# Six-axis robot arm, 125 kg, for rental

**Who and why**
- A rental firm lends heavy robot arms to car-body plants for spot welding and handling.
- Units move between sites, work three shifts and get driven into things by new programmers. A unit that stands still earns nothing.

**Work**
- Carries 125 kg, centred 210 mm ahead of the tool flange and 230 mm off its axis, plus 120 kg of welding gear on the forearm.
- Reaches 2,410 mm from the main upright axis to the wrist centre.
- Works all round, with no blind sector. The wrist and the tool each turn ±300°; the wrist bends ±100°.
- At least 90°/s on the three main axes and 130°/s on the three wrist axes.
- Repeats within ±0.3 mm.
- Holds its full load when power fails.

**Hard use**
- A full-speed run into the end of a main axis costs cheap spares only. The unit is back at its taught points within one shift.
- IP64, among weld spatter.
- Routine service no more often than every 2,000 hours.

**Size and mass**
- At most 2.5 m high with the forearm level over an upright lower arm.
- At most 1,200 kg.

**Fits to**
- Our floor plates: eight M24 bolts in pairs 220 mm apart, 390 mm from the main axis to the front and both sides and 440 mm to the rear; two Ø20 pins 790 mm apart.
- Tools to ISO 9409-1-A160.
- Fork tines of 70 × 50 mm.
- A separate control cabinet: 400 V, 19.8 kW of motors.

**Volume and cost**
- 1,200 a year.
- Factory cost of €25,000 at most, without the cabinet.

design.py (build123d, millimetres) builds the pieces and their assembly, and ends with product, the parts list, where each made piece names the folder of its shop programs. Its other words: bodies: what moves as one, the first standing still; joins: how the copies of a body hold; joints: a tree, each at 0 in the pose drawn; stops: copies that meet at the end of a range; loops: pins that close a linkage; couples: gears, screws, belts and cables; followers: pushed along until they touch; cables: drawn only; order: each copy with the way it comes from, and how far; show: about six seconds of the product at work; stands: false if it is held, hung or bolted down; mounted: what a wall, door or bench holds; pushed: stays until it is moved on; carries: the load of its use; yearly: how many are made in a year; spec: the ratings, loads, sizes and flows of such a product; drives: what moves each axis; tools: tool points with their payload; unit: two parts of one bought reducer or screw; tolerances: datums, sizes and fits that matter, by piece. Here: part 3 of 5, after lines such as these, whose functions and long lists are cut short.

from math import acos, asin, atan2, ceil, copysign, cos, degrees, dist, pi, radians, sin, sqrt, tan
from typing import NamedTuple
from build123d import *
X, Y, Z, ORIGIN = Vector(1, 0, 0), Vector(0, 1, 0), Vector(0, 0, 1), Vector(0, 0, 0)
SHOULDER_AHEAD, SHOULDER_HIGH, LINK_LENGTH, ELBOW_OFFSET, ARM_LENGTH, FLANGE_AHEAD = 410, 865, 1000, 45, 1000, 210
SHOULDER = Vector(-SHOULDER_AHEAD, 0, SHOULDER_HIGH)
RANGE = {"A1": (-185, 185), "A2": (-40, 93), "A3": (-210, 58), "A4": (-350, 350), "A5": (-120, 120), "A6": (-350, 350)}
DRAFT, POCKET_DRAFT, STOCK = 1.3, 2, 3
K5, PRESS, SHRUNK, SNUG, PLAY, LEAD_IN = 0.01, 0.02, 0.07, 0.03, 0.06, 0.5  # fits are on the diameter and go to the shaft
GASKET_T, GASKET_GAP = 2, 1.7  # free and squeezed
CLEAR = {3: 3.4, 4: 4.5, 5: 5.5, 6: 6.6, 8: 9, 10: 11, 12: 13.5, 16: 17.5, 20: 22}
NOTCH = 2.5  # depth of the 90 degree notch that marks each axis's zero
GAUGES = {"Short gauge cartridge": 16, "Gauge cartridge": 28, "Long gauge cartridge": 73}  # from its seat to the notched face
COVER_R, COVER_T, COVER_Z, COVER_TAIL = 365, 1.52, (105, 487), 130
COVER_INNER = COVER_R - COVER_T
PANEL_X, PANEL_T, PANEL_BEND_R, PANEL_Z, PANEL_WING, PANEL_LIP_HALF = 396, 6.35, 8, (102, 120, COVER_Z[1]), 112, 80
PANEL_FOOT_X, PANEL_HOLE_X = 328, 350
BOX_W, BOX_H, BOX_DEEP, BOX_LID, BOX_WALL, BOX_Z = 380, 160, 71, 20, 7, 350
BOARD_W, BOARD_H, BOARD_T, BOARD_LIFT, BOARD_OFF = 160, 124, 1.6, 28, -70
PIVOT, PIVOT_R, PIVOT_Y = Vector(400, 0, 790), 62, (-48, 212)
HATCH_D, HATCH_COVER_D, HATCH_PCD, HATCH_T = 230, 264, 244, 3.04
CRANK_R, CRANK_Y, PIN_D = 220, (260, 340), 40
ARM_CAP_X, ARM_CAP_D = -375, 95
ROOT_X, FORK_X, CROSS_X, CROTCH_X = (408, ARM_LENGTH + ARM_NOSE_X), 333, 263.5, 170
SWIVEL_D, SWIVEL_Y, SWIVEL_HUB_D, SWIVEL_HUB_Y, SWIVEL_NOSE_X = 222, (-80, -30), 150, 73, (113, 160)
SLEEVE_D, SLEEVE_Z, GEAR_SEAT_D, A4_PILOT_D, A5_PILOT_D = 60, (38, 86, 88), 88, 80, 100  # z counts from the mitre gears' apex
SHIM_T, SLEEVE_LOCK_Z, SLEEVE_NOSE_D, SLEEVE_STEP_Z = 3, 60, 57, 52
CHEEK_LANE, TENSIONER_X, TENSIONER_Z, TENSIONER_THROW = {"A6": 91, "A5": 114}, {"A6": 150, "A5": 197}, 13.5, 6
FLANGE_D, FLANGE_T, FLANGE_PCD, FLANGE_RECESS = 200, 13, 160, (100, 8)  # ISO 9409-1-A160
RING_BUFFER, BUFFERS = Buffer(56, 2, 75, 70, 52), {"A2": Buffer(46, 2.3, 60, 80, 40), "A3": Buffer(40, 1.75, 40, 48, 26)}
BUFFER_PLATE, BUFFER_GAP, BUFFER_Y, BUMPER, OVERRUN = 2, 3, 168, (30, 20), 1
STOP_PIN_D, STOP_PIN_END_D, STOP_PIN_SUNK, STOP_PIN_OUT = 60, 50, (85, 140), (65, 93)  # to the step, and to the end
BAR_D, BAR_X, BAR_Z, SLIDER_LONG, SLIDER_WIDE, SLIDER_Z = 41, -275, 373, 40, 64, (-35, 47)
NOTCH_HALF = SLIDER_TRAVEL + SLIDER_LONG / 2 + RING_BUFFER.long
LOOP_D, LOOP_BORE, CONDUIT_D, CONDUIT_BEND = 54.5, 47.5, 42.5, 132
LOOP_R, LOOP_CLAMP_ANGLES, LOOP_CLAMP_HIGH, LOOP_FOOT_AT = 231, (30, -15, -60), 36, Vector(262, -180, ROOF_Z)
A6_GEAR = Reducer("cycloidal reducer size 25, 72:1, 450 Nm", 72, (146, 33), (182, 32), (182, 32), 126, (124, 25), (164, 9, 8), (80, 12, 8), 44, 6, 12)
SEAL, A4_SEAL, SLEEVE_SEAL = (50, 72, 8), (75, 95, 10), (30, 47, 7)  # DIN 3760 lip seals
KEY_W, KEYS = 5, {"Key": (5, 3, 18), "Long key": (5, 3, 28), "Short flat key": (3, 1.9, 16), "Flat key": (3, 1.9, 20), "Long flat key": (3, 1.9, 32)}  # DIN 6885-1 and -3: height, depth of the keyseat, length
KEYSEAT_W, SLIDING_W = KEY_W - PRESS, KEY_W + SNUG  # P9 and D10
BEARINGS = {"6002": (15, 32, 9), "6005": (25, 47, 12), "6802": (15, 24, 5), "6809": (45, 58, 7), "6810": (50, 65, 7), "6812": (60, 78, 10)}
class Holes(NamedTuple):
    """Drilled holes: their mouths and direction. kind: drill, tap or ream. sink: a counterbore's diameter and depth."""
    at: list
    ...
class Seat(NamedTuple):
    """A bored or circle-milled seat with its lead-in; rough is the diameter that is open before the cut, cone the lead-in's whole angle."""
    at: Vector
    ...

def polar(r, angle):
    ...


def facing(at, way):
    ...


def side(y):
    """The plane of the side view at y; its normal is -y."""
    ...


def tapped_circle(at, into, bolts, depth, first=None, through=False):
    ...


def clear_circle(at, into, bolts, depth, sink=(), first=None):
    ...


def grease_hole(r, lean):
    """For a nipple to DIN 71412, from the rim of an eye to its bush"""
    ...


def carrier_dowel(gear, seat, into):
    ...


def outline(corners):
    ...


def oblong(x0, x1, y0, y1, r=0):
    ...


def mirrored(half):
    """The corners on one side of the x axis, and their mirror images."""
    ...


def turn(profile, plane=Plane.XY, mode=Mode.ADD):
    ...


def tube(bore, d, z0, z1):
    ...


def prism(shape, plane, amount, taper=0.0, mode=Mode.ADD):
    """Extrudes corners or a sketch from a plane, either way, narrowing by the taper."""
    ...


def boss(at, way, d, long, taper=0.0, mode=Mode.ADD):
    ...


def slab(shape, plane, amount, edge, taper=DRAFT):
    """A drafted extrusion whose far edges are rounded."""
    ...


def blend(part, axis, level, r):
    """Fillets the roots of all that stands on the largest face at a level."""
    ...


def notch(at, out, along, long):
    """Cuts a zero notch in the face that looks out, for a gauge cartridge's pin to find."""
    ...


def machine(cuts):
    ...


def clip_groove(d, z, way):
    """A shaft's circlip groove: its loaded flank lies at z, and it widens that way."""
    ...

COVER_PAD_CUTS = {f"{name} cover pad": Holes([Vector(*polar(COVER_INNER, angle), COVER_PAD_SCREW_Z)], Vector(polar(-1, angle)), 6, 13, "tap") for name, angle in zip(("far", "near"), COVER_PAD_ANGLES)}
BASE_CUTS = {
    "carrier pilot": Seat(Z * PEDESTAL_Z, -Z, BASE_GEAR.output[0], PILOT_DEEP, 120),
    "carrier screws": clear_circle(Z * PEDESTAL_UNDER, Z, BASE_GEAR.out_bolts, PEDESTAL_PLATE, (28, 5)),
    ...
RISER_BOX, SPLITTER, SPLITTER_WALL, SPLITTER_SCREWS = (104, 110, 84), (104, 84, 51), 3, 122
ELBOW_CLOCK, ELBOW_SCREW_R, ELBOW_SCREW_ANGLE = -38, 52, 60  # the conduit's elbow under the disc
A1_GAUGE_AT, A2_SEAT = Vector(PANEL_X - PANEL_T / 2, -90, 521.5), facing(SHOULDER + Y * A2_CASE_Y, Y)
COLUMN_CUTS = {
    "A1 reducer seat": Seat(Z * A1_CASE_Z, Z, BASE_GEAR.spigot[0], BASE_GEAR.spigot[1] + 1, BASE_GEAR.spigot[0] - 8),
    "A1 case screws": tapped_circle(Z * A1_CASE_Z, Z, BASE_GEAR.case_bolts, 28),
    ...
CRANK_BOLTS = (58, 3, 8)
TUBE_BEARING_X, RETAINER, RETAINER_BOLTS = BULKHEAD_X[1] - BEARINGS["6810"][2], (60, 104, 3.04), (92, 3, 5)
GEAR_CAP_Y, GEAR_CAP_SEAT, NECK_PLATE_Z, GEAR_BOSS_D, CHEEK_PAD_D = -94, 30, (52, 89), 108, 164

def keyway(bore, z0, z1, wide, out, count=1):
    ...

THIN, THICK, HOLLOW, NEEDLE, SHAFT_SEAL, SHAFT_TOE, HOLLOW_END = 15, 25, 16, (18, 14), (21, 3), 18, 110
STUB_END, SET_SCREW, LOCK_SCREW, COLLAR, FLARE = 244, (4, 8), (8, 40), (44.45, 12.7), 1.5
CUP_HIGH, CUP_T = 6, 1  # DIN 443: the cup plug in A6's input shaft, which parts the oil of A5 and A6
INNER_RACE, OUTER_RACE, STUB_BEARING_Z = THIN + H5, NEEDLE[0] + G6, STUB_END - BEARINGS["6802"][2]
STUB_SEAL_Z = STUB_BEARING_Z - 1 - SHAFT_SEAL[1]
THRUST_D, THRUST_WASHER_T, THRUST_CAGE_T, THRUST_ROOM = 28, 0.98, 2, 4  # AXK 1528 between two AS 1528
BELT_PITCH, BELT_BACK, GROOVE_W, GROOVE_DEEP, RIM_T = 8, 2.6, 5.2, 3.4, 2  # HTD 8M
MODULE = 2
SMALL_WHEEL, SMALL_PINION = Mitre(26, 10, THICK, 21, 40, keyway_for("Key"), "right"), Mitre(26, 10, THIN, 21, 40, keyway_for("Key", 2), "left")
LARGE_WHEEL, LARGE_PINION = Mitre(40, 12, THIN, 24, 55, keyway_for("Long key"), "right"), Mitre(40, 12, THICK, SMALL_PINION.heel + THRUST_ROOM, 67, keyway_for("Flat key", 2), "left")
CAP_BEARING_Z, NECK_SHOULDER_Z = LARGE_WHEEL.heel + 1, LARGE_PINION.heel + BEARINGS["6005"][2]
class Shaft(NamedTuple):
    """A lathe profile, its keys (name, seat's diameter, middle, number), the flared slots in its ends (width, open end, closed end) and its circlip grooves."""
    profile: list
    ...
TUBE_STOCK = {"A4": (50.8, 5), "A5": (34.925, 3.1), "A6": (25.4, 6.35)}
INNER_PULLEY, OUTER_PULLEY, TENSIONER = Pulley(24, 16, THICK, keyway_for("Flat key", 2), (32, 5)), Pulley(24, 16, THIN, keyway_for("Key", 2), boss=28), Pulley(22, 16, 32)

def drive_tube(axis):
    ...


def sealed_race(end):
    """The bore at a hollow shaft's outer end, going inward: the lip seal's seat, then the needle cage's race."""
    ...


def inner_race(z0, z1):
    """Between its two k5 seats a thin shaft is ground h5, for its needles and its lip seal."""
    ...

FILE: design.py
SHAFTS = {
    **{f"{axis} drive tube": drive_tube(axis) for axis in TUBE_STOCK},
    "A5 stub shaft": Shaft([(OUTER_RACE, LARGE_PINION.toe, 0.3), (THICK + K5, LARGE_PINION.toe, LEAD_IN), (THICK + K5, NECK_SHOULDER_Z), (SLEEVE_SEAL[0], NECK_SHOULDER_Z, LEAD_IN),
                            *((d, NECK_PLATE_Z[1] + 2) for d in (SLEEVE_SEAL[0], 31.75)), (31.75, 203), (29 - SNUG, 203), (29 - SNUG, STUB_END, 1),
                            (BEARINGS["6802"][1] - K5, STUB_END, 0.3), *((d, STUB_BEARING_Z) for d in (BEARINGS["6802"][1] - K5, SHAFT_SEAL[0])), *((d, STUB_SEAL_Z) for d in (SHAFT_SEAL[0], HOLLOW)),
                            *((d, LARGE_PINION.toe + NEEDLE[1]) for d in (HOLLOW, OUTER_RACE))], (("Flat key", THICK, LARGE_PINION.toe + 12, 2), ("Long key", 29, 219, 1))),
    "A6 stub shaft": Shaft([(0, SHAFT_TOE), (THIN + K5, SHAFT_TOE, LEAD_IN), *inner_race(SMALL_PINION.heel, STUB_BEARING_Z), (THIN + K5, STUB_END + 1), (THIN - SNUG, STUB_END + 1), (THIN - SNUG, 283, 1), (0, 283)],
                           (("Key", THIN, 30.7, 2), ("Long key", THIN, 264, 1)), grooves=(clip_groove(THIN, SMALL_PINION.toe, -1), clip_groove(THIN, STUB_END + 1, 1))),
    "Cross shaft": Shaft([(0, -68), (THIN + K5, -68, LEAD_IN), *inner_race(-LARGE_WHEEL.toe, CHEEK_LANE["A5"] - RIM_T), (THIN + K5, 135, LEAD_IN), (0, 135)],
                         (("Long key", THIN, -39.5, 1), ("Key", THIN, CHEEK_LANE["A5"] + OUTER_PULLEY.wide / 2, 2)),
                         grooves=(clip_groove(THIN, -LARGE_WHEEL.toe, 1), clip_groove(THIN, -CAP_BEARING_Z - BEARINGS["6002"][2], -1), clip_groove(THIN, SHAFT_TOE - THRUST_ROOM - 0.2, -1),
                                  clip_groove(THIN, CHEEK_LANE["A5"] - RIM_T, -1), clip_groove(THIN, CHEEK_LANE["A5"] + OUTER_PULLEY.wide + RIM_T, 1))),
    "Hollow shaft": Shaft([(HOLLOW, SHAFT_TOE, 0.3), (THICK + K5, SHAFT_TOE, LEAD_IN), (THICK + K5, 52), (SLEEVE_SEAL[0], 52, LEAD_IN), (SLEEVE_SEAL[0], 72), (THICK + K5, 72), (THICK + K5, HOLLOW_END, 0.3),
                           *sealed_race(HOLLOW_END)], (("Key", THICK, 30.7, 1), ("Flat key", THICK, 95, 2)),
                          grooves=(clip_groove(THICK, SMALL_WHEEL.toe, -1), clip_groove(THICK, CHEEK_LANE["A6"] + INNER_PULLEY.wide, 1))),
}
SEAT_47, SEAT_32, RING_47 = BEARINGS["6005"][1] - K5, BEARINGS["6002"][1] - K5, (49.5, 1.85)  # M6 seats; DIN 472 groove
# A sleeve is pressed in lightly, which closes its bore by 0.01, up to its shim; the idler's, which goes in through the fork's cheek, slides in with 0.03 of play.
# A screw in its waist locks each, and four threads draw it out.
SLEEVE_BORE, SLEEVE_COLLAR = BEARINGS["6005"][1], 66
SLEEVE = [(41, SLEEVE_Z[0]), (SLEEVE_NOSE_D + PRESS, SLEEVE_Z[0], 1), (SLEEVE_NOSE_D + PRESS, SLEEVE_STEP_Z + 1), (SLEEVE_D + PRESS, SLEEVE_STEP_Z + 1, LEAD_IN), (SLEEVE_D + PRESS, SLEEVE_Z[1]),
          (SLEEVE_COLLAR, SLEEVE_Z[1]), (SLEEVE_COLLAR, SLEEVE_Z[2]), (SLEEVE_BORE, SLEEVE_Z[2], LEAD_IN), (SLEEVE_BORE, 40), (41, 40)]
SLEEVE_GROOVE = (SLEEVE_BORE, RING_47[0], 84, 84 + RING_47[1])
SLEEVE_RING, SLEEVE_WAIST = (SLEEVE_NOSE_D - 3.2, SLEEVE_NOSE_D + 1, 43, 45.7), (SLEEVE_D - 2, SLEEVE_D + 1, SLEEVE_LOCK_Z - 4, SLEEVE_LOCK_Z + 4)
SLEEVE_CUTS = {"puller": tapped_circle(Z * SLEEVE_Z[2], -Z, (55, 4, 3), 8)}
NECK_SEAL_Z = NECK_PLATE_Z[1] - SLEEVE_SEAL[2]
NECK_PLATE = [(SEAT_47, NECK_PLATE_Z[0], LEAD_IN), (GEAR_SEAT_D + 2 * PRESS, NECK_PLATE_Z[0], LEAD_IN), (GEAR_SEAT_D + 2 * PRESS, FORK_X - CROSS_X), (A4_PILOT_D - SNUG, FORK_X - CROSS_X), (A4_PILOT_D - SNUG, NECK_PLATE_Z[1], 1),
              (SLEEVE_SEAL[1], NECK_PLATE_Z[1], LEAD_IN), (SLEEVE_SEAL[1], NECK_SEAL_Z), (41, NECK_SEAL_Z), (41, NECK_SHOULDER_Z), (SEAT_47, NECK_SHOULDER_Z)]
NECK_GROOVE = (SEAT_47, RING_47[0], LARGE_PINION.heel - RING_47[1], LARGE_PINION.heel)
# The caps come out again: the gear cap by its thread, the other two by the rim that a puller hooks under.
GEAR_CAP = [(0, 70), (26, 70), (26, 65), (SEAT_32, 65), (SEAT_32, 52, LEAD_IN), (44, 52), (44, 54), (GEAR_SEAT_D - SNUG, 54, LEAD_IN), (GEAR_SEAT_D - SNUG, 84, LEAD_IN), (0, 84)]
GEAR_CAP_GROOVE = (SEAT_32, 33.7, CAP_BEARING_Z - 1.23, CAP_BEARING_Z + 0.07)  # DIN 472: its ring holds the bearing against the shoulder
GEAR_CAP_RING, GEAR_CAP_CUTS = (GEAR_SEAT_D - 4, GEAR_SEAT_D, 74, 77.4), {"puller": Holes([Z * 84], -Z, 6, 8, "tap")}
CENTRING_CAP = [(0, 6), (86, 6), (86, 39), (A5_PILOT_D + SHRUNK, 39, 1), (A5_PILOT_D + SHRUNK, 0), (106, 0), (106, -2), (115, -2), (115, -5, 1), (0, -5)]
ARM_CAP = [(0, -5), (ARM_CAP_D + SHRUNK, -5, 1), (ARM_CAP_D + SHRUNK, 9, 1), (0, 9)]
ARM_CAP_GROOVE = (ARM_CAP_D - 7, ARM_CAP_D + 1, -2, 0)
RETAINER_CUTS = {"screws": clear_circle(ORIGIN, Z, RETAINER_BOLTS, RETAINER[2], first=90)}
FLANGE_PILOT, FLANGE_HUB = 50, FLANGE_AHEAD - SWIVEL_NOSE_X[1] - A6_GEAR.output[1]
TOOL_FLANGE = [(0, -FLANGE_HUB - 3), (FLANGE_PILOT - PLAY, -FLANGE_HUB - 3, LEAD_IN), (FLANGE_PILOT - PLAY, -FLANGE_HUB), (A6_GEAR.output[0], -FLANGE_HUB, LEAD_IN), (A6_GEAR.output[0], -FLANGE_T),
               (FLANGE_D, -FLANGE_T, 1.5), (FLANGE_D, 0, 1.5), (FLANGE_RECESS[0], 0, 1), (FLANGE_RECESS[0], -FLANGE_RECESS[1]), (0, -FLANGE_RECESS[1])]
FLANGE_NOTCH_AT, FLANGE_NOTCH_LONG = Vector(-A6_GEAR.output[0] / 2, 0, -FLANGE_HUB), 7
FLANGE_CUTS = {
    "tool screws": tapped_circle(ORIGIN, -Z, (FLANGE_PCD, 6, 10), FLANGE_T, 0, True),
    "tool pin": Holes([-Y * FLANGE_PCD / 2], -Z, 10, FLANGE_T, "ream", True),
    "carrier screws": clear_circle(-Z * FLANGE_RECESS[1], -Z, A6_GEAR.out_bolts, FLANGE_HUB - FLANGE_RECESS[1], (15, 9)),
    "carrier dowel": carrier_dowel(A6_GEAR, Plane.XY.offset(SWIVEL_NOSE_X[1] - FLANGE_AHEAD), 1),
}


def turned(profile, *grooves, cuts=None):
    with BuildPart() as part:
        turn(profile)
        for groove in grooves:
            turn(tube(*groove), mode=Mode.SUBTRACT)
        machine(cuts or {})
    return part.part


def make_shaft(name):
    shaft = SHAFTS[name]
    with BuildPart() as part:
        add(turned(shaft.profile, *shaft.grooves, cuts=shaft.cuts))
        for key, d, z, count in shaft.keys:
            _, sunk, long = KEYS[key]
            for way in (1, -1)[:count]:
                prism(oblong(-KEYSEAT_W / 2, KEYSEAT_W / 2, z - long / 2, z + long / 2, KEYSEAT_W / 2), Plane.YZ.offset(way * (d / 2 - sunk)), way * 5, mode=Mode.SUBTRACT)
        for wide, mouth, end in shaft.slots:
            half = wide / 2 + FLARE
            prism(oblong(-wide / 2, wide / 2, *sorted((2 * mouth - end, end)), wide / 2), Plane.YZ, 30, mode=Mode.SUBTRACT)
            prism([(-half, mouth), (half, mouth), (0, mouth + copysign(half, end - mouth))], Plane.YZ, 30, mode=Mode.SUBTRACT)
    return part.part


def make_key(name):
    high, _, long = KEYS[name]
    with BuildPart() as part:
        prism(oblong(-KEY_W / 2, KEY_W / 2, -long / 2, long / 2, KEY_W / 2), Plane.YZ, high)
    return part.part


def tooth_grooves(pulley):
    with BuildSketch() as sketch:
        with PolarLocations(pulley.d / 2 - GROOVE_DEEP + 6, pulley.teeth):
            SlotOverall(12, GROOVE_W)
    return sketch.sketch


def make_pulley(pulley):
    with BuildPart() as part:
        turn(pulley.profile)
        if pulley.snap_groove:
            turn(tube(*pulley.snap_groove), mode=Mode.SUBTRACT)
        extrude(tooth_grooves(pulley), pulley.wide, mode=Mode.SUBTRACT)
        keyway(pulley.bore, -30, 30, *pulley.keyways)
        machine(pulley.cuts)
    return part.part


TENSIONER_CUTS = {"screw": Holes([Vector(TENSIONER_THROW, 0, TENSIONER.wide + RIM_T)], -Z, 8.4, TENSIONER.wide + RIM_T + 1, through=True, sink=(14, 8))}


def tensioner_track(gap=0):
    """Where the tensioner's sealed ball bearing parts wheel and hub."""
    d, wide = TENSIONER.bore + gap, TENSIONER.wide
    return [(d, wide / 4), (d + 4, wide / 2), (d, 3 * wide / 4), (d, wide + RIM_T)]


def make_tensioner_hub():
    """An eccentric, turned by its hexagon socket and clamped by its screw."""
    with BuildPart() as part:
        turn([(0, -1), (TENSIONER.bore, -1), *tensioner_track(), (0, TENSIONER.wide + RIM_T)])
        prism([polar(3.5, 60 * k) for k in range(6)], Plane((-8, 0, TENSIONER.wide + RIM_T)), -7, mode=Mode.SUBTRACT)
        machine(TENSIONER_CUTS)
    return part.part


def make_tensioner_wheel():
    d, wide = TENSIONER.d, TENSIONER.wide
    with BuildPart() as part:
        turn([(TENSIONER.bore + PLAY, 0), *tensioner_track(PLAY), (d + 6, wide + RIM_T), (d + 6, wide), (d, wide), (d, 0)])
        extrude(tooth_grooves(TENSIONER), wide, mode=Mode.SUBTRACT)
    return part.part


def make_set_screw(d, long):
    with BuildPart() as part:
        turn([(0, -long), (d, -long, 0.11 * d), (d, 0), (0, 0)])
        prism([polar(d / 2 / sqrt(3), 60 * k) for k in range(6)], Plane.XY, -0.75 * d, mode=Mode.SUBTRACT)
    return part.part


COLLAR_CUTS = {"head": Holes([Vector(17.5, -20, COLLAR[1] / 2)], Y, CLEAR[5], 20, through=True, sink=(9, 14)), "thread": Holes([Vector(17.5, 1, COLLAR[1] / 2)], Y, 5, 16, "tap", True)}


def make_clamping_collar():
    d, wide = COLLAR
    with BuildPart() as part:
        turn(tube(TUBE_STOCK["A6"][0], d, 0, wide))
        prism(oblong(0, d, -1, 1), Plane.XY, wide, mode=Mode.SUBTRACT)
        machine(COLLAR_CUTS)
    return part.part


def belt_spans(wheels, out=0):
    """The ends of the straight runs round wheels (x, y, pulley) that are listed anticlockwise."""
    spans = []
    for (*a, first), (*b, second) in zip(wheels, wheels[1:] + wheels[:1]):
        run = Vector(b) - Vector(a)
        normal = run.normalized().rotate(Axis.Z, -degrees(acos((first.d - second.d) / 2 / run.length)))
        spans.append((Vector(a) + normal * (first.d / 2 + out), Vector(b) + normal * (second.d / 2 + out)))
    return spans


def make_belt(wheels, wide):
    """Its teeth are drawn on the free spans only"""
    with BuildPart() as part:
        with BuildSketch(Plane.XY.offset((wheels[0][2].wide - wide) / 2)):
            for out, mode in ((BELT_BACK, Mode.ADD), (0, Mode.SUBTRACT)):
                spans = belt_spans(wheels, out)
                with BuildLine():
                    for (a, b), (c, _) in zip(spans, spans[1:] + spans[:1]):
                        Line(a, b)
                        TangentArc(b, c, tangent=b - a)
                make_face(mode=mode)
            with Locations(*(a + (b - a).normalized() * s for a, b in belt_spans(wheels, -0.5) for s in range(3 * BELT_PITCH, int((b - a).length) - 2 * BELT_PITCH, BELT_PITCH))):
                Circle(GROOVE_W / 2 - 0.1)
        extrude(amount=wide)
    return part.part


def make_mitre_gear(size):
    teeth, face, bore, z0, z1, keyways, _ = size
    cone = MODULE * teeth / sqrt(2)
    spot = lambda along, up: (2 * (along + up * along / cone) / sqrt(2), (along - up * along / cone) / sqrt(2))
    involute = lambda r: tan(a := acos(min(cone * cos(radians(20)) / r, 1))) - a

    def flank(up, way, z):
        half_gap = (pi * MODULE / 4 + 0.08) / cone + involute(cone + up) - involute(cone)
        return Vector(*polar(z * (cone + up) / (cone - up), 180 / teeth + way * degrees(half_gap * sqrt(2))), z)

    def gap(z):
        left, right = ([flank(up * MODULE, way, z) for up in (-1.25, 0, 1.15)] for way in (1, -1))
        return Face(Wire([Edge.make_three_point_arc(*left), Edge.make_line(left[2], right[2]), Edge.make_three_point_arc(*right[::-1]), Edge.make_line(right[0], left[0])]))

    toe, heel = spot(cone - face, -1.6 * MODULE), spot(cone, -2.6 * MODULE)
    dish = [(toe[0], z0)] if abs(z0 - toe[1]) < 3 else [(40 if z0 > toe[1] else 28, z) for z in (toe[1], z0)]
    hub = THRUST_D if size is SMALL_PINION else bore + 6.5
    with BuildPart() as part:
        turn([(bore, z0), *dish[::-1], toe, spot(cone - face, MODULE), spot(cone, MODULE), heel, (38, max(heel[1] + 3, z0 + 6)), (38, z1 - 5), (hub, z1 - 5), (hub, z1), (bore, z1, LEAD_IN)])
        with PolarLocations(0, teeth):
            add(Solid.make_loft([gap(z).outer_wire() for z in (toe[1] - 6, heel[1] + 1)], True), mode=Mode.SUBTRACT)
        keyway(bore, z0, z1, *keyways)
    return part.part


def bearing_rings(size):
    """Inner ring, and outer ring with the balls and seals."""
    bore, d, wide = BEARINGS[size]
    split = bore + 0.4 * (d - bore)
    track = lambda gap: [(split + gap, 0), (split + gap, wide / 3), (split + gap - 2, wide / 2), (split + gap, 2 * wide / 3), (split + gap, wide)]
    return {"inner": turned([(bore, 0), *track(0), (bore, wide)]), "outer": turned([(d, 0), *track(PLAY), (d, wide)])}


def make_circlip(bore, d, thick):
    with BuildPart() as part:
        turn(tube(bore, d, 0, thick))
        prism(oblong(0, d, -3, 3), Plane.XY, thick, mode=Mode.SUBTRACT)
    return part.part

def make_lip_seal(bore, d, wide):
    """Its open side, at +z, faces the oil."""
    return turned([(bore - 0.6, 2), (bore + 4, 0), (d, 0), (d, wide), (d - 5, wide), (d - 5, 2.5), (bore + 6, 2.5), (bore + 4, wide - 1), (bore - 0.6, wide - 2)])


def make_shaft_plug():
    d = OUTER_RACE + SHRUNK
    return turned([(0, 0), (d, 0, CUP_T), (d, CUP_HIGH), (d - 2 * CUP_T, CUP_HIGH), (d - 2 * CUP_T, CUP_T, CUP_T / 2), (0, CUP_T)])


def make_bearing_sleeve():
    return turned(SLEEVE, SLEEVE_GROOVE, SLEEVE_RING, SLEEVE_WAIST, cuts=SLEEVE_CUTS)


def make_neck_plate():
    return turned(NECK_PLATE, NECK_GROOVE)


def make_gear_cap():
    return turned(GEAR_CAP, GEAR_CAP_RING, GEAR_CAP_GROOVE, cuts=GEAR_CAP_CUTS)


def make_centring_cap():
    return turned(CENTRING_CAP)


def make_arm_cap():
    return turned(ARM_CAP, ARM_CAP_GROOVE)


def make_bearing_retainer():
    return turned(tube(*RETAINER[:2], 0, RETAINER[2]), cuts=RETAINER_CUTS)


def make_tool_flange():
    with BuildPart() as part:
        turn(TOOL_FLANGE)
        machine(FLANGE_CUTS)
        notch(FLANGE_NOTCH_AT, -X, Z, 2 * FLANGE_NOTCH_LONG)
    return part.part


# ---------------------------------------------------------------- counterbalance
# z runs from the rear pivot to the crank, +x is up. The 260 stroke drives 0.7 l of oil against 3.0 l of gas; 0.5 l stays in reserve.
# It is charged at working temperature, with the link arm upright, to 50 bar and 1 bar more for each 8 kg of extra load that is bolted to the arm: 65 bar at most.
# One charge serves from the empty flange to the full payload. With the link arm level, 50 bar give 3720 Nm, and 4150 Nm just after a quick stroke; 65 bar give 4830 and 5390 Nm.
# A quick stroke from 65 bar with the gas 30 K warmer ends at 105 bar, two thirds of the burst disc's 160.
# The piston has 44 more to go
EYE_W, EYE_R, ROD_EYE_R, BUSH_D, BUSH_LONG, CAP_HALF, TIE_HALF, STUD_LONG = 46, 45, 34, 44, 40, 52, 40, 55
# Each eye's bush is greased every 2500 hours, through a nipple on its unloaded side
NIPPLE_LEAN, NIPPLE_THREAD, BUSH_HOLE = {"cylinder": 0, "rod": 30}, (8, 5.5, 1), 8  # the thread's diameter, length and pitch
BALANCER_Y = PIVOT_Y[1] + 1 + EYE_W / 2
BALANCER_SPAN = (PIVOT - SHOULDER).length - CRANK_R
BARREL_D, BARREL_WALL, BARREL_BORE, BARREL_Z = 88.9, 9.525, 70, (72, 414)
BARREL_SEAT_D = 88.5  # the tube's ends are ground true to its bore, and centre foot and head
CAP_Z, HEAD_Z, HEAD_TOP, PISTON_Z, ROD_D, ROD_Z = (48, 76), (398, 462), 172, (74, 110), 38.1, (106, 510)
VESSEL_D, VESSEL_LONG, VESSEL_OFF, VESSEL_THREAD, VESSEL_BORE = 175, 260, 142, 33, 20
GLAND_D, GLAND_Z, GLAND_LONG, GALLERY_Z, SIDE_PORTS = 56, 440, 48, 430, (88, 136)
TIES = [Vector(sx * TIE_HALF, sy * TIE_HALF, 0) for sx in (1, -1) for sy in (1, -1)]
END_GROOVE, ROD_GROOVE = (79, 86, 2), (27, 34, 2)  # face seals: inside, outside, depth
EYE_REACH = BALANCER_SPAN - ROD_Z[1]
BARREL_MOUTH = Seat(Z * BARREL_Z[1], -Z, BARREL_BORE, 3, lead=2)  # leads the piston's seal in
BARREL_SPIGOTS = [(BARREL_SEAT_D - SNUG, BARREL_D + 1, *z) for z in ((BARREL_Z[0], CAP_Z[1] + 2), (HEAD_Z[0] - 2, BARREL_Z[1]))]
BARREL_FOOT_CUTS = {
    "tube seat": Seat(Z * CAP_Z[1], -Z, BARREL_SEAT_D, CAP_Z[1] - BARREL_Z[0], 0, LEAD_IN),
    "tie rods": Holes([p + Z * CAP_Z[1] for p in TIES], -Z, 10, 20, "tap"),
    "breather": Holes([Vector(0, 31, BARREL_Z[0])], -Z, 10, BARREL_Z[0] - CAP_Z[0], "tap", True, fine=1),
    "eye": Seat(Y * EYE_W / 2, -Y, BUSH_D, EYE_W, 0, LEAD_IN),
    "grease": grease_hole(EYE_R, NIPPLE_LEAN["cylinder"]),
}
VALVE_HEAD_CUTS = {
    "tube seat": Seat(Z * HEAD_Z[0], Z, BARREL_SEAT_D, BARREL_Z[1] - HEAD_Z[0], 0, LEAD_IN),
    "oil chamber": Seat(Z * BARREL_Z[1], Z, BARREL_BORE - 2, GLAND_Z - BARREL_Z[1], 0, 0),
    "gland bore": Seat(Z * GLAND_Z, Z, GLAND_D, HEAD_Z[1] - GLAND_Z, 0, 1),
    "tie rods": Holes([p + Z * HEAD_Z[0] for p in TIES], Z, CLEAR[10], HEAD_Z[1] - HEAD_Z[0], through=True),
    "vessel port": Holes([Vector(VESSEL_OFF, 0, HEAD_Z[0])], Z, VESSEL_THREAD, 15, "tap", fine=2, point=180),
    "oil port": Holes([Vector(VESSEL_OFF, 0, HEAD_Z[0])], Z, VESSEL_BORE, GALLERY_Z - HEAD_Z[0]),
    "oil gallery": Holes([Vector(HEAD_TOP, 0, GALLERY_Z)], -X, 18.5, 141),
    "filler": Holes([Vector(HEAD_TOP, 0, GALLERY_Z)], -X, 20, 17, "tap", fine=1.5),
    "gauge port": Holes([Vector(SIDE_PORTS[0], CAP_HALF, GALLERY_Z)], -Y, 12, 15, "tap", fine=1.5),
    "relief port": Holes([Vector(SIDE_PORTS[1], CAP_HALF, GALLERY_Z)], -Y, 12, 15, "tap", fine=1.5),
    "side ways": Holes([Vector(x, CAP_HALF, GALLERY_Z) for x in SIDE_PORTS], -Y, 8, CAP_HALF),
}
PISTON_D = BARREL_BORE - 0.6  # it rides on its guide ring
PISTON = [(32, PISTON_Z[0]), (PISTON_D, PISTON_Z[0], 1), (PISTON_D, PISTON_Z[1], 1), (ROD_D + 2 * PLAY, PISTON_Z[1], LEAD_IN), (ROD_D + 2 * PLAY, ROD_Z[0]), (CLEAR[20], ROD_Z[0]), (CLEAR[20], PISTON_Z[0] + 21), (32, PISTON_Z[0] + 21)]
PISTON_GROOVE, GUIDE_GROOVE = (BARREL_BORE - 10, BARREL_BORE, 97, 104.5), (BARREL_BORE - 3.1, BARREL_BORE, 78, 93)  # ISO 5597, and for a guide strip of 15 x 1.55
CHROME = 0.03  # the rod is ground under size by its plating
PISTON_ROD = [(0, ROD_Z[0]), (ROD_D - 2 * CHROME, ROD_Z[0], LEAD_IN), (ROD_D - 2 * CHROME, ROD_Z[1], 2.5), (0, ROD_Z[1])]
# The gland is shrunk in, and the oil holds it on its collar. That closes its bore by 0.05, and the plated rod runs with 0.08 of play.
GLAND_BORE, ROD_SEAL_D, WIPER_LONG = ROD_D + 0.13, 47.6, 5
GLAND = [(GLAND_BORE, -3, LEAD_IN), (62, -3, LEAD_IN), (62, 0), (GLAND_D + SHRUNK, 0), (GLAND_D + SHRUNK, GLAND_LONG, 1), (ROD_SEAL_D, GLAND_LONG, LEAD_IN), *((d, GLAND_LONG - WIPER_LONG) for d in (ROD_SEAL_D, GLAND_BORE))]
GLAND_GROOVE, GLAND_SEAT_GROOVE = (ROD_D, ROD_SEAL_D, 31, 38), (GLAND_D - 3.2, GLAND_D + 1, 8, 10.7)
ROD_EYE_CUTS = {"eye": BARREL_FOOT_CUTS["eye"], "stud": Holes([-Z * EYE_REACH], Z, 20, 34, "tap"), "grease": grease_hole(ROD_EYE_R, NIPPLE_LEAN["rod"])}
ROD_CUTS = {"piston end": Holes([Z * ROD_Z[0]], Z, 20, 34, "tap"), "eye end": Holes([Z * ROD_Z[1]], -Z, 20, 34, "tap")}
PIVOT_PIN_LONG, CRANK_PIN_LONG = COLUMN_CUTS["pivot bore"].depth + EYE_W + 2, CRANK_Y[1] - CRANK_Y[0] + EYE_W + 8
PIVOT_PIN = [(0, -8), (62, -8, 1), (62, 0), (PIN_D - PLAY, 0), (PIN_D - PLAY, PIVOT_PIN_LONG, 1), (0, PIVOT_PIN_LONG)]
PIVOT_PIN_CUTS = {"screw": Holes([Z * PIVOT_PIN_LONG], -Z, 20, 38, "tap")}
PIVOT_DISC = [(CLEAR[20], 0), (85, 0), (85, 8, 2), (CLEAR[20], 8)]
CRANK_PIN = [(0, -8), (74, -8, 1), (74, 0), (PIN_D - PLAY, 0), (PIN_D - PLAY, CRANK_PIN_LONG, 1), (0, CRANK_PIN_LONG)]
CRANK_PIN_GROOVE = (37.5, PIN_D, CRANK_PIN_LONG - 6, CRANK_PIN_LONG - 4.15)  # DIN 471
CRANK_PIN_CUTS = {"screws": clear_circle(-Z * 8, Z, CRANK_BOLTS, 8, first=0)}


def cylinder_foot_casting(stock=0):
    with BuildPart() as part:
        prism(oblong(-CAP_HALF, CAP_HALF, CAP_Z[0], CAP_Z[1] + 3.5, 3), side(0), CAP_HALF, DRAFT)
        prism([(-EYE_R, -EYE_R, EYE_R), (EYE_R, -EYE_R, EYE_R), (EYE_R, CAP_Z[0] + 5), (-EYE_R, CAP_Z[0] + 5)], side(0), EYE_W / 2 - 7, DRAFT)
        boss(ORIGIN, -Y, 2 * EYE_R - 14, EYE_W / 2 + stock, 5)
        blend(part, Axis.Y, 7 - EYE_W / 2, 3)
        mirror(about=Plane.XZ)
        if not stock:
            boss(Z * CAP_Z[1], Z, 200, 10, mode=Mode.SUBTRACT)
    return part.part


def make_cylinder_foot():
    with BuildPart() as part:
        add(cylinder_foot_casting())
        machine(BARREL_FOOT_CUTS)
        turn(tube(*END_GROOVE[:2], BARREL_Z[0] - END_GROOVE[2], BARREL_Z[0]), mode=Mode.SUBTRACT)
    return part.part


def make_valve_head():
    with BuildPart() as part:
        prism(oblong(-CAP_HALF, HEAD_TOP, -CAP_HALF, CAP_HALF), Plane.XY.offset(HEAD_Z[0]), HEAD_Z[1] - HEAD_Z[0])
        machine(VALVE_HEAD_CUTS)
        turn(tube(*END_GROOVE[:2], BARREL_Z[1], BARREL_Z[1] + END_GROOVE[2]), mode=Mode.SUBTRACT)
    return part.part


def make_cylinder_tube():
    return turned(tube(BARREL_BORE, BARREL_D, *BARREL_Z), *BARREL_SPIGOTS, cuts={"mouth": BARREL_MOUTH})


def make_piston():
    return turned(PISTON, PISTON_GROOVE, GUIDE_GROOVE, (*ROD_GROOVE[:2], ROD_Z[0] - ROD_GROOVE[2], ROD_Z[0]))


def make_piston_rod():
    return turned(PISTON_ROD, cuts=ROD_CUTS)


def make_u_seal(bore, d, wide):
    """Its two lips, at +z, face the pressure."""
    return turned([(bore + 0.4, 0), (d - 0.4, 0), (d + 0.8, wide - 1), (d - 2, wide), ((bore + d) / 2, wide / 2), (bore + 2, wide), (bore - 0.8, wide - 1)])


def make_rod_wiper():
    return turned([(ROD_D + 2, 0), (ROD_SEAL_D + 0.1, 0), (ROD_SEAL_D + 0.1, WIPER_LONG), (ROD_D + 4, WIPER_LONG), (ROD_D + 1, WIPER_LONG + 3), (ROD_D - 0.6, WIPER_LONG + 3)])


def make_fitting(thread, flats, d, high):
    """A part that screws into a port: 12 of thread, a hexagon, and its body."""
    with BuildPart() as part:
        turn([(0, -12), (thread, -12), (thread, 8), (d, 8), (d, high, 1.5), (0, high)])
        prism([polar(flats / sqrt(3), 60 * k) for k in range(6)], Plane.XY, 8)
    return part.part


def make_eye_bush():
    return turned(tube(PIN_D, BUSH_D + SHRUNK, 0, BUSH_LONG), cuts={"grease": Holes([Z * BUSH_LONG / 2], X, BUSH_HOLE, BUSH_D, through=True)})


def make_grease_nipple():
    d, long, _ = NIPPLE_THREAD
    with BuildPart() as part:
        turn([(0, -long), (d, -long), (d, 3), (4.5, 5), (6.5, 7.5), (4, 10), (0, 10)])
        prism([polar(9 / sqrt(3), 60 * k) for k in range(6)], Plane.XY, 3)
    return part.part


def make_rod_gland():
    return turned(GLAND, GLAND_GROOVE, GLAND_SEAT_GROOVE)


def make_pivot_pin():
    return turned(PIVOT_PIN, cuts=PIVOT_PIN_CUTS)


def make_pivot_disc():
    return turned(PIVOT_DISC)


def make_crank_pin():
    return turned(CRANK_PIN, CRANK_PIN_GROOVE, cuts=CRANK_PIN_CUTS)


def rod_eye_casting(stock=0):
    shank = 42
    with BuildSketch() as sketch:
        Circle(ROD_EYE_R)
        Rectangle(shank, EYE_REACH + 3.5, align=(Align.CENTER, Align.MAX))
        fillet(sketch.vertices().filter_by_position(Axis.Y, -ROD_EYE_R, -1), 15)
    with BuildPart() as part:
        prism(sketch.sketch, side(0), shank / 2, DRAFT)
        boss(ORIGIN, -Y, 2 * ROD_EYE_R - 6, EYE_W / 2 + stock, 3)
        mirror(about=Plane.XZ)
        if not stock:
            boss(-Z * EYE_REACH, -Z, 100, 10, mode=Mode.SUBTRACT)
    return part.part


def make_rod_eye():
    with BuildPart() as part:
        add(rod_eye_casting())
        machine(ROD_EYE_CUTS)
    return part.part


def make_accumulator():
    r, neck = VESSEL_D / 2, 34
    with BuildPart() as part:
        shell = [(0, neck), (r, neck, 70), (r, neck + VESSEL_LONG, 56), (0, neck + VESSEL_LONG)]
        room = [(0, neck + 9), (r - 9, neck + 9, 61), (r - 9, neck + VESSEL_LONG - 9, 47), (0, neck + VESSEL_LONG - 9)]
        revolve(Plane.XZ * outline(shell), Axis.Z)
        for seam in (neck + 71, neck + 148):
            turn(tube(VESSEL_D - 4, VESSEL_D + 2, seam, seam + 6))
        prism([polar(26, 60 * k) for k in range(6)], Plane.XY, 14)
        turn([(0, -12), (VESSEL_THREAD, -12), (VESSEL_THREAD, 0), (40, 0), (40, neck + VESSEL_LONG), (34, neck + VESSEL_LONG), (34, neck + VESSEL_LONG + 22, 2), (0, neck + VESSEL_LONG + 22)])
        revolve(Plane.XZ * outline(room), Axis.Z, mode=Mode.SUBTRACT)
        boss(-Z * 12, Z, VESSEL_BORE, 70, mode=Mode.SUBTRACT)
    return part.part


# ---------------------------------------------------------------- stops
STOP_PIN = [(0, -STOP_PIN_OUT[1]), (STOP_PIN_END_D, -STOP_PIN_OUT[1], 1), (STOP_PIN_END_D, -STOP_PIN_OUT[0] - 5), (STOP_PIN_D + SHRUNK, -STOP_PIN_OUT[0]), (STOP_PIN_D + SHRUNK, STOP_PIN_SUNK[0], 1),
            (STOP_PIN_END_D + SHRUNK, STOP_PIN_SUNK[0]), (STOP_PIN_END_D + SHRUNK, STOP_PIN_SUNK[1], 1), (0, STOP_PIN_SUNK[1])]
BAR_HALF = NOTCH_HALF - PRESS
GUIDE_BAR = [(0, -BAR_HALF), (BAR_D - PLAY, -BAR_HALF, 1), (BAR_D - PLAY, BAR_HALF, 1), (0, BAR_HALF)]
BAR_CUTS = {way: Holes([Z * way * BAR_HALF], -Z * way, 16, 31, "tap") for way in (1, -1)}
SLIDER_CUTS = {"bore": Seat(Y * SLIDER_LONG / 2, -Y, BAR_D, SLIDER_LONG)}


def make_stop_pin():
    return turned(STOP_PIN)


def make_guide_bar():
    return turned(GUIDE_BAR, cuts=BAR_CUTS)


def make_stop_slider():
    with BuildPart() as part:
        prism(oblong(-SLIDER_WIDE / 2, SLIDER_WIDE / 2, *SLIDER_Z), side(SLIDER_LONG / 2), SLIDER_LONG)
        machine(SLIDER_CUTS)
    return part.part


def crush_wall(buffer, d):
    """One face of a crush tube's wall, with the bead that starts its first fold."""
    return [(d, BUFFER_PLATE), (d, buffer.long / 2 - 6), (d - 2 * buffer.wall, buffer.long / 2), (d, buffer.long / 2 + 6), (d, buffer.long - BUFFER_PLATE)]


def make_buffer(buffer):
    d, long, vent = buffer.d, buffer.long, 8
    return turned([(0, -10), (8, -10), (8, 0), (d, 0), *crush_wall(buffer, d), (d, long, LEAD_IN), (vent, long), (vent, long - BUFFER_PLATE), *crush_wall(buffer, d - 2 * buffer.wall)[::-1], (0, BUFFER_PLATE)])


def make_ring_buffer():
    """One end plate grips the guide bar, and the other slides along it."""
    (d, wall, long), tight, free = RING_BUFFER[:3], BAR_D - PLAY - PRESS, BAR_D + 1
    return turned([(tight, 0, LEAD_IN), (d, 0), *crush_wall(RING_BUFFER, d), (d, long), (free, long), (free, long - BUFFER_PLATE), *crush_wall(RING_BUFFER, d - 2 * wall)[::-1], (tight, BUFFER_PLATE)])


def studded(thread, long, d, high):
    return turned([(0, -long), (thread, -long), (thread, 0), (d, 0), (d, high, 1.5), (0, high)])


def make_gauge_cartridge(reach):
    """Its sprung pin rests 1 off the other link, until the probe pushes it down into the notch."""
    return turned([(0, 1 - reach), (3, 1 - reach, 1.2), (3, -8), (8, -8), (8, 0), (16, 0), (16, 14, 1.5), (0, 14)])


def make_oil_plug():
    with BuildPart() as part:
        add(studded(20, 14, 26, 4))
        prism([polar(10 / sqrt(3), 60 * k) for k in range(6)], Plane.XY.offset(4), -7.5, mode=Mode.SUBTRACT)
    return part.part


def make_taper_plug():
    with BuildPart() as part:
        turn(tube(0, 10, -9, -1))
        prism([polar(5 / sqrt(3), 60 * k) for k in range(6)], Plane.XY, -5, mode=Mode.SUBTRACT)
    return part.part


# ---------------------------------------------------------------- covers, plug panel and connection box
WING_ROOT, COVER_SCREW_AT, COVER_SCREW_Z = PANEL_X * sqrt(2) - COVER_INNER, 108, (150, 296, 442)  # along the cover's straight tails
COVER_HOLE_D = 7
BOX_SCREWS, BOX_WAY, BOX_FLOOR = [(sx * 95, sy * 60) for sy in (1, -1) for sx in (1, -1)], (72, 0, 30), 8
# The cable entry seals each lead in a hole of its own: the data cable at the bottom, the six resolver leads over it
ENTRY_R, ENTRY_STEP, DATA_D = 9, 58, 8
RESOLVER_WAYS = sorted([(0, 0), *(polar(ENTRY_R, 90 + k * ENTRY_STEP) for k in range(-2, 3))], key=lambda way: way[1])
MOTOR_SOCKET, DATA_SOCKET = (-24, 170), (72, 170)  # y, z on the panel
MOTOR_SOCKET_WINDOW, MOTOR_SOCKET_SCREWS = (108, 36), [(sx * 65, sy * 16) for sx in (1, -1) for sy in (1, -1)]  # size 24B
DATA_SOCKET_D = 25.5
TAB_Z = A1_GAUGE_AT.Z - GAUGES["Gauge cartridge"]
NOTCH_TAB = [(A1_GAUGE_AT.Y + y, z) for y, z in ((15, PANEL_Z[2]), (15, TAB_Z), (NOTCH, TAB_Z), (0, TAB_Z - NOTCH), (-NOTCH, TAB_Z), (-15, TAB_Z), (-15, PANEL_Z[2]))]  # A1's zero


def on_tail(along, out=0.0, way=1):
    """A point of the cover's straight tail: from where it leaves the drum, and outward from its inner face."""
    return (COVER_INNER + out + along) / sqrt(2), way * (COVER_INNER + out - along) / sqrt(2)


def panel_holes(spots, d, kind="drill"):
    return Holes([Vector(PANEL_X, y, z) for y, z in spots], -X, d, PANEL_T, kind, True)


PANEL_CUTS = {
    "box screws": panel_holes([(y, BOX_Z + z) for y, z in BOX_SCREWS], 6, "tap"),
    "cable way": panel_holes([(BOX_WAY[0], BOX_Z + BOX_WAY[1])], BOX_WAY[2]),
    "data socket": panel_holes([DATA_SOCKET], DATA_SOCKET_D),
    "socket screws": panel_holes([(MOTOR_SOCKET[0] + y, MOTOR_SOCKET[1] + z) for y, z in MOTOR_SOCKET_SCREWS], CLEAR[4]),
    "dowels": Holes(BASE_CUTS["panel dowels"].at, Z, 8, PANEL_T, "ream", True),
    "foot screws": Holes([p + Z * PANEL_T for p in BASE_CUTS["panel screws"].at], -Z, CLEAR[12], PANEL_T, through=True),
    **{f"{name} wing": Holes([Vector(*on_tail(COVER_SCREW_AT, 0, way), z) for z in COVER_SCREW_Z], Vector(-1, -way, 0).normalized(), 6, PANEL_T, "tap", True) for name, way in (("far", 1), ("near", -1))},
}
GROMMET_HOLE = 56
HATCH_CUTS = {"screws": clear_circle(ORIGIN, Z, (HATCH_PCD, 6, 6), HATCH_T)}


def make_base_cover():
    """With its eight screws out, it springs open by hand and draws off forward."""
    with BuildPart() as part:
        with BuildSketch(Plane.XY.offset(COVER_Z[0])):
            with BuildLine():
                for out in (0, COVER_T):
                    ThreePointArc(on_tail(0, out), (-COVER_INNER - out, 0), on_tail(0, out, -1))
                for way in (1, -1):
                    Polyline(on_tail(0, 0, way), on_tail(COVER_TAIL, 0, way), on_tail(COVER_TAIL, COVER_T, way), on_tail(0, COVER_T, way))
            make_face()
        extrude(amount=COVER_Z[1] - COVER_Z[0])
        machine({name: Holes(PANEL_CUTS[name].at, -PANEL_CUTS[name].into, COVER_HOLE_D, COVER_T, through=True) for name in ("far wing", "near wing")})
        machine({name: Holes([pad.at[0] + pad.into], -pad.into, COVER_HOLE_D, COVER_T + 2, through=True) for name, pad in COVER_PAD_CUTS.items()})
    return part.part


def angle_section(x, z, to_x, to_z):
    """A plate bent square, seen from the side: its outer corner and the ends of its legs."""
    t = PANEL_T if to_z > z else -PANEL_T
    return [(x, to_z), (x, z, PANEL_BEND_R + PANEL_T), (to_x, z), (to_x, z + t), (x - PANEL_T, z + t, PANEL_BEND_R), (x - PANEL_T, to_z)]


def make_plug_panel():
    tip = WING_ROOT - PANEL_WING
    plan = mirrored([(*on_tail(WING_ROOT), PANEL_BEND_R + PANEL_T), on_tail(tip), on_tail(tip, -PANEL_T), (*on_tail(WING_ROOT - PANEL_T * tan(radians(22.5)), -PANEL_T), PANEL_BEND_R)])
    (y, z), (w, h) = MOTOR_SOCKET, MOTOR_SOCKET_WINDOW
    with BuildPart() as part:
        prism(plan, Plane.XY.offset(PANEL_Z[1]), PANEL_Z[2] - PANEL_Z[1])
        prism(angle_section(PANEL_X, PANEL_Z[0], PANEL_FOOT_X, PANEL_Z[1]), side(PANEL_LIP_HALF), 2 * PANEL_LIP_HALF)
        prism(NOTCH_TAB, Plane.YZ.offset(PANEL_X), -PANEL_T)
        prism(oblong(y - w / 2, y + w / 2, z - h / 2, z + h / 2, 4), Plane.YZ.offset(PANEL_X), -PANEL_T, mode=Mode.SUBTRACT)
        machine(PANEL_CUTS)
    return part.part


def make_link_cover():
    return turned(tube(GROMMET_HOLE, HATCH_COVER_D, 0, HATCH_T), cuts=HATCH_CUTS)


def make_hatch_gasket():
    return turned(tube(HATCH_D, HATCH_COVER_D, 0, GASKET_T), cuts=HATCH_CUTS)


# The box counts z outward from the plug panel, x along the robot's y.
LID_SCREWS = [(sx * (BOX_W / 2 - 13), sy * (BOX_H / 2 - 13)) for sx in (1, -1) for sy in (1, -1)]
BOARD_HOLES = [(sx * (BOARD_W / 2 - 6), sy * (BOARD_H / 2 - 6)) for sx in (1, -1) for sy in (1, -1)]
DATA_HEADER, RESOLVER_HEADERS = (71, -34), {axis: (20 * k - 52, 44) for k, axis in enumerate(reversed(RANGE))}  # on the board
BOX_RIM = oblong(-BOX_W / 2, BOX_W / 2, -BOX_H / 2, BOX_H / 2, 12)
BOX_ROOM = mirrored([(s * (BOX_W / 2 - dx), BOX_H / 2 - dy, r) for s in (1, -1) for dx, dy, r in [(BOX_WALL, 23, 5), (23, 23, 8), (23, BOX_WALL, 5)][::s]])
BOX_CUTS = {
    "lid screws": Holes([Vector(x, y, BOX_DEEP) for x, y in LID_SCREWS], -Z, 6, 16, "tap"),
    "board screws": Holes([Vector(x + BOARD_OFF, y, BOARD_LIFT) for x, y in BOARD_HOLES], -Z, 3, 8, "tap"),
    "panel screws": Holes([Vector(x, y, 0) for x, y in BOX_SCREWS], Z, CLEAR[6], BOX_FLOOR, through=True),
    "cable way": Holes([Vector(*BOX_WAY[:2], 0)], Z, BOX_WAY[2], BOX_FLOOR, through=True),
}
# The lid's gasket is of closed-cell CR sponge, soft enough for four corner screws. These draw the lid's lands onto the box, and the lands set the squeeze
SPONGE_T, SPONGE_HOLE_D, LID_LAND_D, LID_LAND_HIGH = 3, 13, 12, 2
LID_DEEP = BOX_LID - BOX_WALL
LID_CUTS = {"screws": Holes([Vector(x, y, BOX_LID) for x, y in LID_SCREWS], -Z, CLEAR[6], BOX_LID, through=True, sink=(11, 7))}


def box_casting(stock=0):
    with BuildPart() as part:
        add(slab(BOX_RIM, Plane.XY.offset(BOX_FLOOR), -BOX_FLOOR, 4))
        prism(BOX_RIM, Plane.XY.offset(BOX_FLOOR), BOX_DEEP - BOX_FLOOR + stock, DRAFT)
        add(slab(BOX_ROOM, Plane.XY.offset(BOX_DEEP + 4), BOX_FLOOR - BOX_DEEP - 4, 3), mode=Mode.SUBTRACT)
        for x, y in BOARD_HOLES:
            boss((x + BOARD_OFF, y, BOX_FLOOR), Z, 11, BOARD_LIFT - BOX_FLOOR, 5)
        blend(part, Axis.Z, BOX_FLOOR, 3)
    return part.part


def make_connection_box():
    with BuildPart() as part:
        add(box_casting())
        machine(BOX_CUTS)
    return part.part


def lid_casting(stock=0):
    with BuildPart() as part:
        add(slab(BOX_RIM, Plane.XY.offset(LID_DEEP), BOX_WALL, 4))
        prism(BOX_RIM, Plane.XY.offset(LID_DEEP), -LID_DEEP - stock, DRAFT)
        add(slab(BOX_ROOM, Plane.XY.offset(-4), LID_DEEP + 4, 3, POCKET_DRAFT), mode=Mode.SUBTRACT)
    return part.part


def make_box_lid():
    with BuildPart() as part:
        add(lid_casting())
        prism(BOX_RIM, Plane.XY, LID_LAND_HIGH, mode=Mode.SUBTRACT)
        for x, y in LID_SCREWS:
            boss((x, y, 0), Z, LID_LAND_D, LID_LAND_HIGH)
        machine(LID_CUTS)
    return part.part


def gasket(rim, room, screws, d, thick=GASKET_T):
    with BuildPart() as part:
        prism(rim, Plane.XY, thick)
        prism(room, Plane.XY, thick, mode=Mode.SUBTRACT)
        machine({"screws": Holes([Vector(x, y, 0) for x, y in screws], Z, d, thick, through=True)})
    return part.part


def make_box_gasket():
    return gasket(BOX_RIM, BOX_ROOM, LID_SCREWS, SPONGE_HOLE_D, SPONGE_T)


def make_resolver_board():
    with BuildPart() as part:
        Box(BOARD_W, BOARD_H, BOARD_T, align=(Align.CENTER, Align.CENTER, Align.MIN))
        with Locations(*BOARD_HOLES):
            Hole(1.6)
    return part.part


# ---------------------------------------------------------------- harness fittings and fasteners
HOOD = (142, 60, 76)


def make_motor_socket():
    """The motor cable's socket, with the hood inside the panel that the harness leaves."""
    w, h = MOTOR_SOCKET_WINDOW
    with BuildPart() as part:
        prism(oblong(-HOOD[0] / 2, HOOD[0] / 2, -HOOD[1] / 2, HOOD[1] / 2, 4), Plane.XY, -HOOD[2])
        prism(oblong(0.5 - w / 2, w / 2 - 0.5, 0.5 - h / 2, h / 2 - 0.5, 4), Plane.XY, 26)
        prism(oblong(3 - w / 2, w / 2 - 3, 3 - h / 2, h / 2 - 3, 2), Plane.XY.offset(26), -16, mode=Mode.SUBTRACT)
        with BuildSketch(Plane.XY.offset(10)):
            with GridLocations(8, 14, 12, 2):
                Circle(1.25)
        extrude(amount=12)
        machine(SOCKET_CUTS)
    return part.part


SOCKET_CUTS = {"screws": Holes([Vector(x, y, 0) for x, y in MOTOR_SOCKET_SCREWS], -Z, 4, 12, "tap")}


def make_data_socket():
    return turned([(0, -18), (25, -18), (25, 0), (32, 0), (32, 4), (23, 4), (23, 22), (18, 22), (18, 8), (0, 8)])


# A splitter's ports: the place on its wall, the way out, and the diameter of the conduit or lead that the port grips.
MAIN_POWER_D, POWER_D, SIGNAL_D = 13, 10, 6
RISER_PORTS = {"conduit": (Vector(0, RISER_BOX[1] / 2, 55), Y, CONDUIT_D),
               **{(axis, k): (Vector(x + s * 8, -RISER_BOX[1] / 2, 48), -Y, d) for axis, x in (("A1", 24), ("A2", -24)) for k, (s, d) in enumerate(((1, MAIN_POWER_D), (-1, SIGNAL_D)))}}
SPLITTER_PORTS = {"conduit": (Vector(0, SPLITTER[1] / 2, SPLITTER[2] / 2), Y, CONDUIT_D),
                  **{("A3", k): (Vector(SPLITTER[0] / 2, y, 19), X, d) for k, (y, d) in enumerate(((-16, MAIN_POWER_D), (0, SIGNAL_D)))},
                  **{(axis, k): (Vector(x + 14 * s * (axis == "A4"), -SPLITTER[1] / 2, 19 + 9 * s), -Y, d)
                     for axis, x in (("A4", -21), ("A6", 14), ("A5", 36)) for k, (s, d) in enumerate(((1, POWER_D), (-1, SIGNAL_D)))}}
SPLITTER_EAR_T = 6


def make_splitter(size, ports, inlet=0):
    """A hollow box on two ears, in which the leads bend from port to port. Its lid is drawn as one with it"""
    (long, wide, high), wall = size, SPLITTER_WALL
    with BuildPart() as part:
        add(slab(oblong(-long / 2, long / 2, -wide / 2, wide / 2, 8), Plane.XY, high, 3, 0))
        prism(oblong(-SPLITTER_SCREWS / 2 - 9, SPLITTER_SCREWS / 2 + 9, -10, 10, 8), Plane.XY, SPLITTER_EAR_T)
        prism(oblong(wall - long / 2, long / 2 - wall, wall - wide / 2, wide / 2 - wall, 5), Plane.XY.offset(wall), high - 2 * wall, mode=Mode.SUBTRACT)
        for at, out, d in [*ports.values(), *[(ORIGIN, -Z, inlet)] * bool(inlet)]:
            boss(at, -out, d, wall, mode=Mode.SUBTRACT)
        machine({"screws": Holes([X * s * SPLITTER_SCREWS / 2 for s in (1, -1)], Z, CLEAR[6], SPLITTER_EAR_T, through=True)})
    return part.part


def make_grommet():
    return turned([(CONDUIT_D + 4, -3), (GROMMET_HOLE + 5, -3, 1.5), (GROMMET_HOLE + 5, 0), (GROMMET_HOLE, 0), (GROMMET_HOLE, HATCH_T), (GROMMET_HOLE + 14, HATCH_T), (GROMMET_HOLE + 14, HATCH_T + 6, 3), (CONDUIT_D + 1, HATCH_T + 6)])


def make_cable_entry():
    d = BOX_WAY[2]
    profile = [(0, -PANEL_T - 3), (d + 4, -PANEL_T - 3, 1.5), (d + 4, -PANEL_T), (d, -PANEL_T), (d, BOX_FLOOR), (d + 10, BOX_FLOOR), (d + 10, BOX_FLOOR + 4, 1.5), (0, BOX_FLOOR + 4)]
    return turned(profile, cuts={bore: Holes([Vector(*way, BOX_FLOOR + 4) for way in ways], -Z, bore, 30, through=True) for bore, ways in ((DATA_D, [(0, -ENTRY_R)]), (SIGNAL_D, RESOLVER_WAYS))})


LUG_T, LUG_LONG, HOLDER_HIGH = 1.5, 20, 27


def make_earth_lug():
    with BuildPart() as part:
        turn(tube(6.4, 12, 0, LUG_T))
        prism(oblong(-2.5, 2.5, 4.5, 14), Plane.XY, LUG_T)
        boss((0, LUG_LONG, 3.2), -Y, 6, 9)
    return part.part


def make_conduit_holder(d, high):
    with BuildPart() as part:
        add(studded(8, 10, 16, high - d / 2 - 2))
        turn(tube(d + 1, d + 9, -9, 9), facing(Z * high, X))
    return part.part


ELBOW_BEND, ELBOW_SOCKET, ELBOW_EAR_T = 64, 25, 4


def make_conduit_elbow():
    """A swept bend. It is screwed to the column's disc from below, and turns the harness to +x, where the loop's conduit enters its socket."""
    way, top, socket = COLUMN_CUTS["harness way"], ELBOW_BEND - LOOP_CLAMP_HIGH, Vector(ELBOW_BEND, 0, -LOOP_CLAMP_HIGH)
    with BuildPart() as part:
        with BuildSketch():
            Circle(way.d / 2 + 3)
            SlotCenterToCenter(2 * ELBOW_SCREW_R, 16, rotation=ELBOW_SCREW_ANGLE)
            Circle(way.d / 2 - 3, mode=Mode.SUBTRACT)
            with PolarLocations(ELBOW_SCREW_R, 2, ELBOW_SCREW_ANGLE):
                Circle(CLEAR[5] / 2, mode=Mode.SUBTRACT)
        extrude(amount=-ELBOW_EAR_T)
        turn([(0, top - 3), (way.d - 6, top - 3), (way.d - 6, 0), (way.d - 0.3, 0), (way.d - 0.3, top, 1), (0, top)])
        for d, mouth, floor, mode in ((LOOP_BORE + 6, LOOP_D + 7, 3, Mode.ADD), (LOOP_BORE, LOOP_D + 0.4, 0, Mode.SUBTRACT)):
            with BuildSketch(facing(socket, X)):
                Circle(d / 2)
            revolve(axis=Axis((ELBOW_BEND, 0, top), Y), revolution_arc=90, mode=mode)
            boss(socket - X * floor, X, mouth, ELBOW_SOCKET + floor, mode=mode)
    return part.part


POST_STUD, SUNK_HEAD = 30, 13.44  # ISO 10642 M6
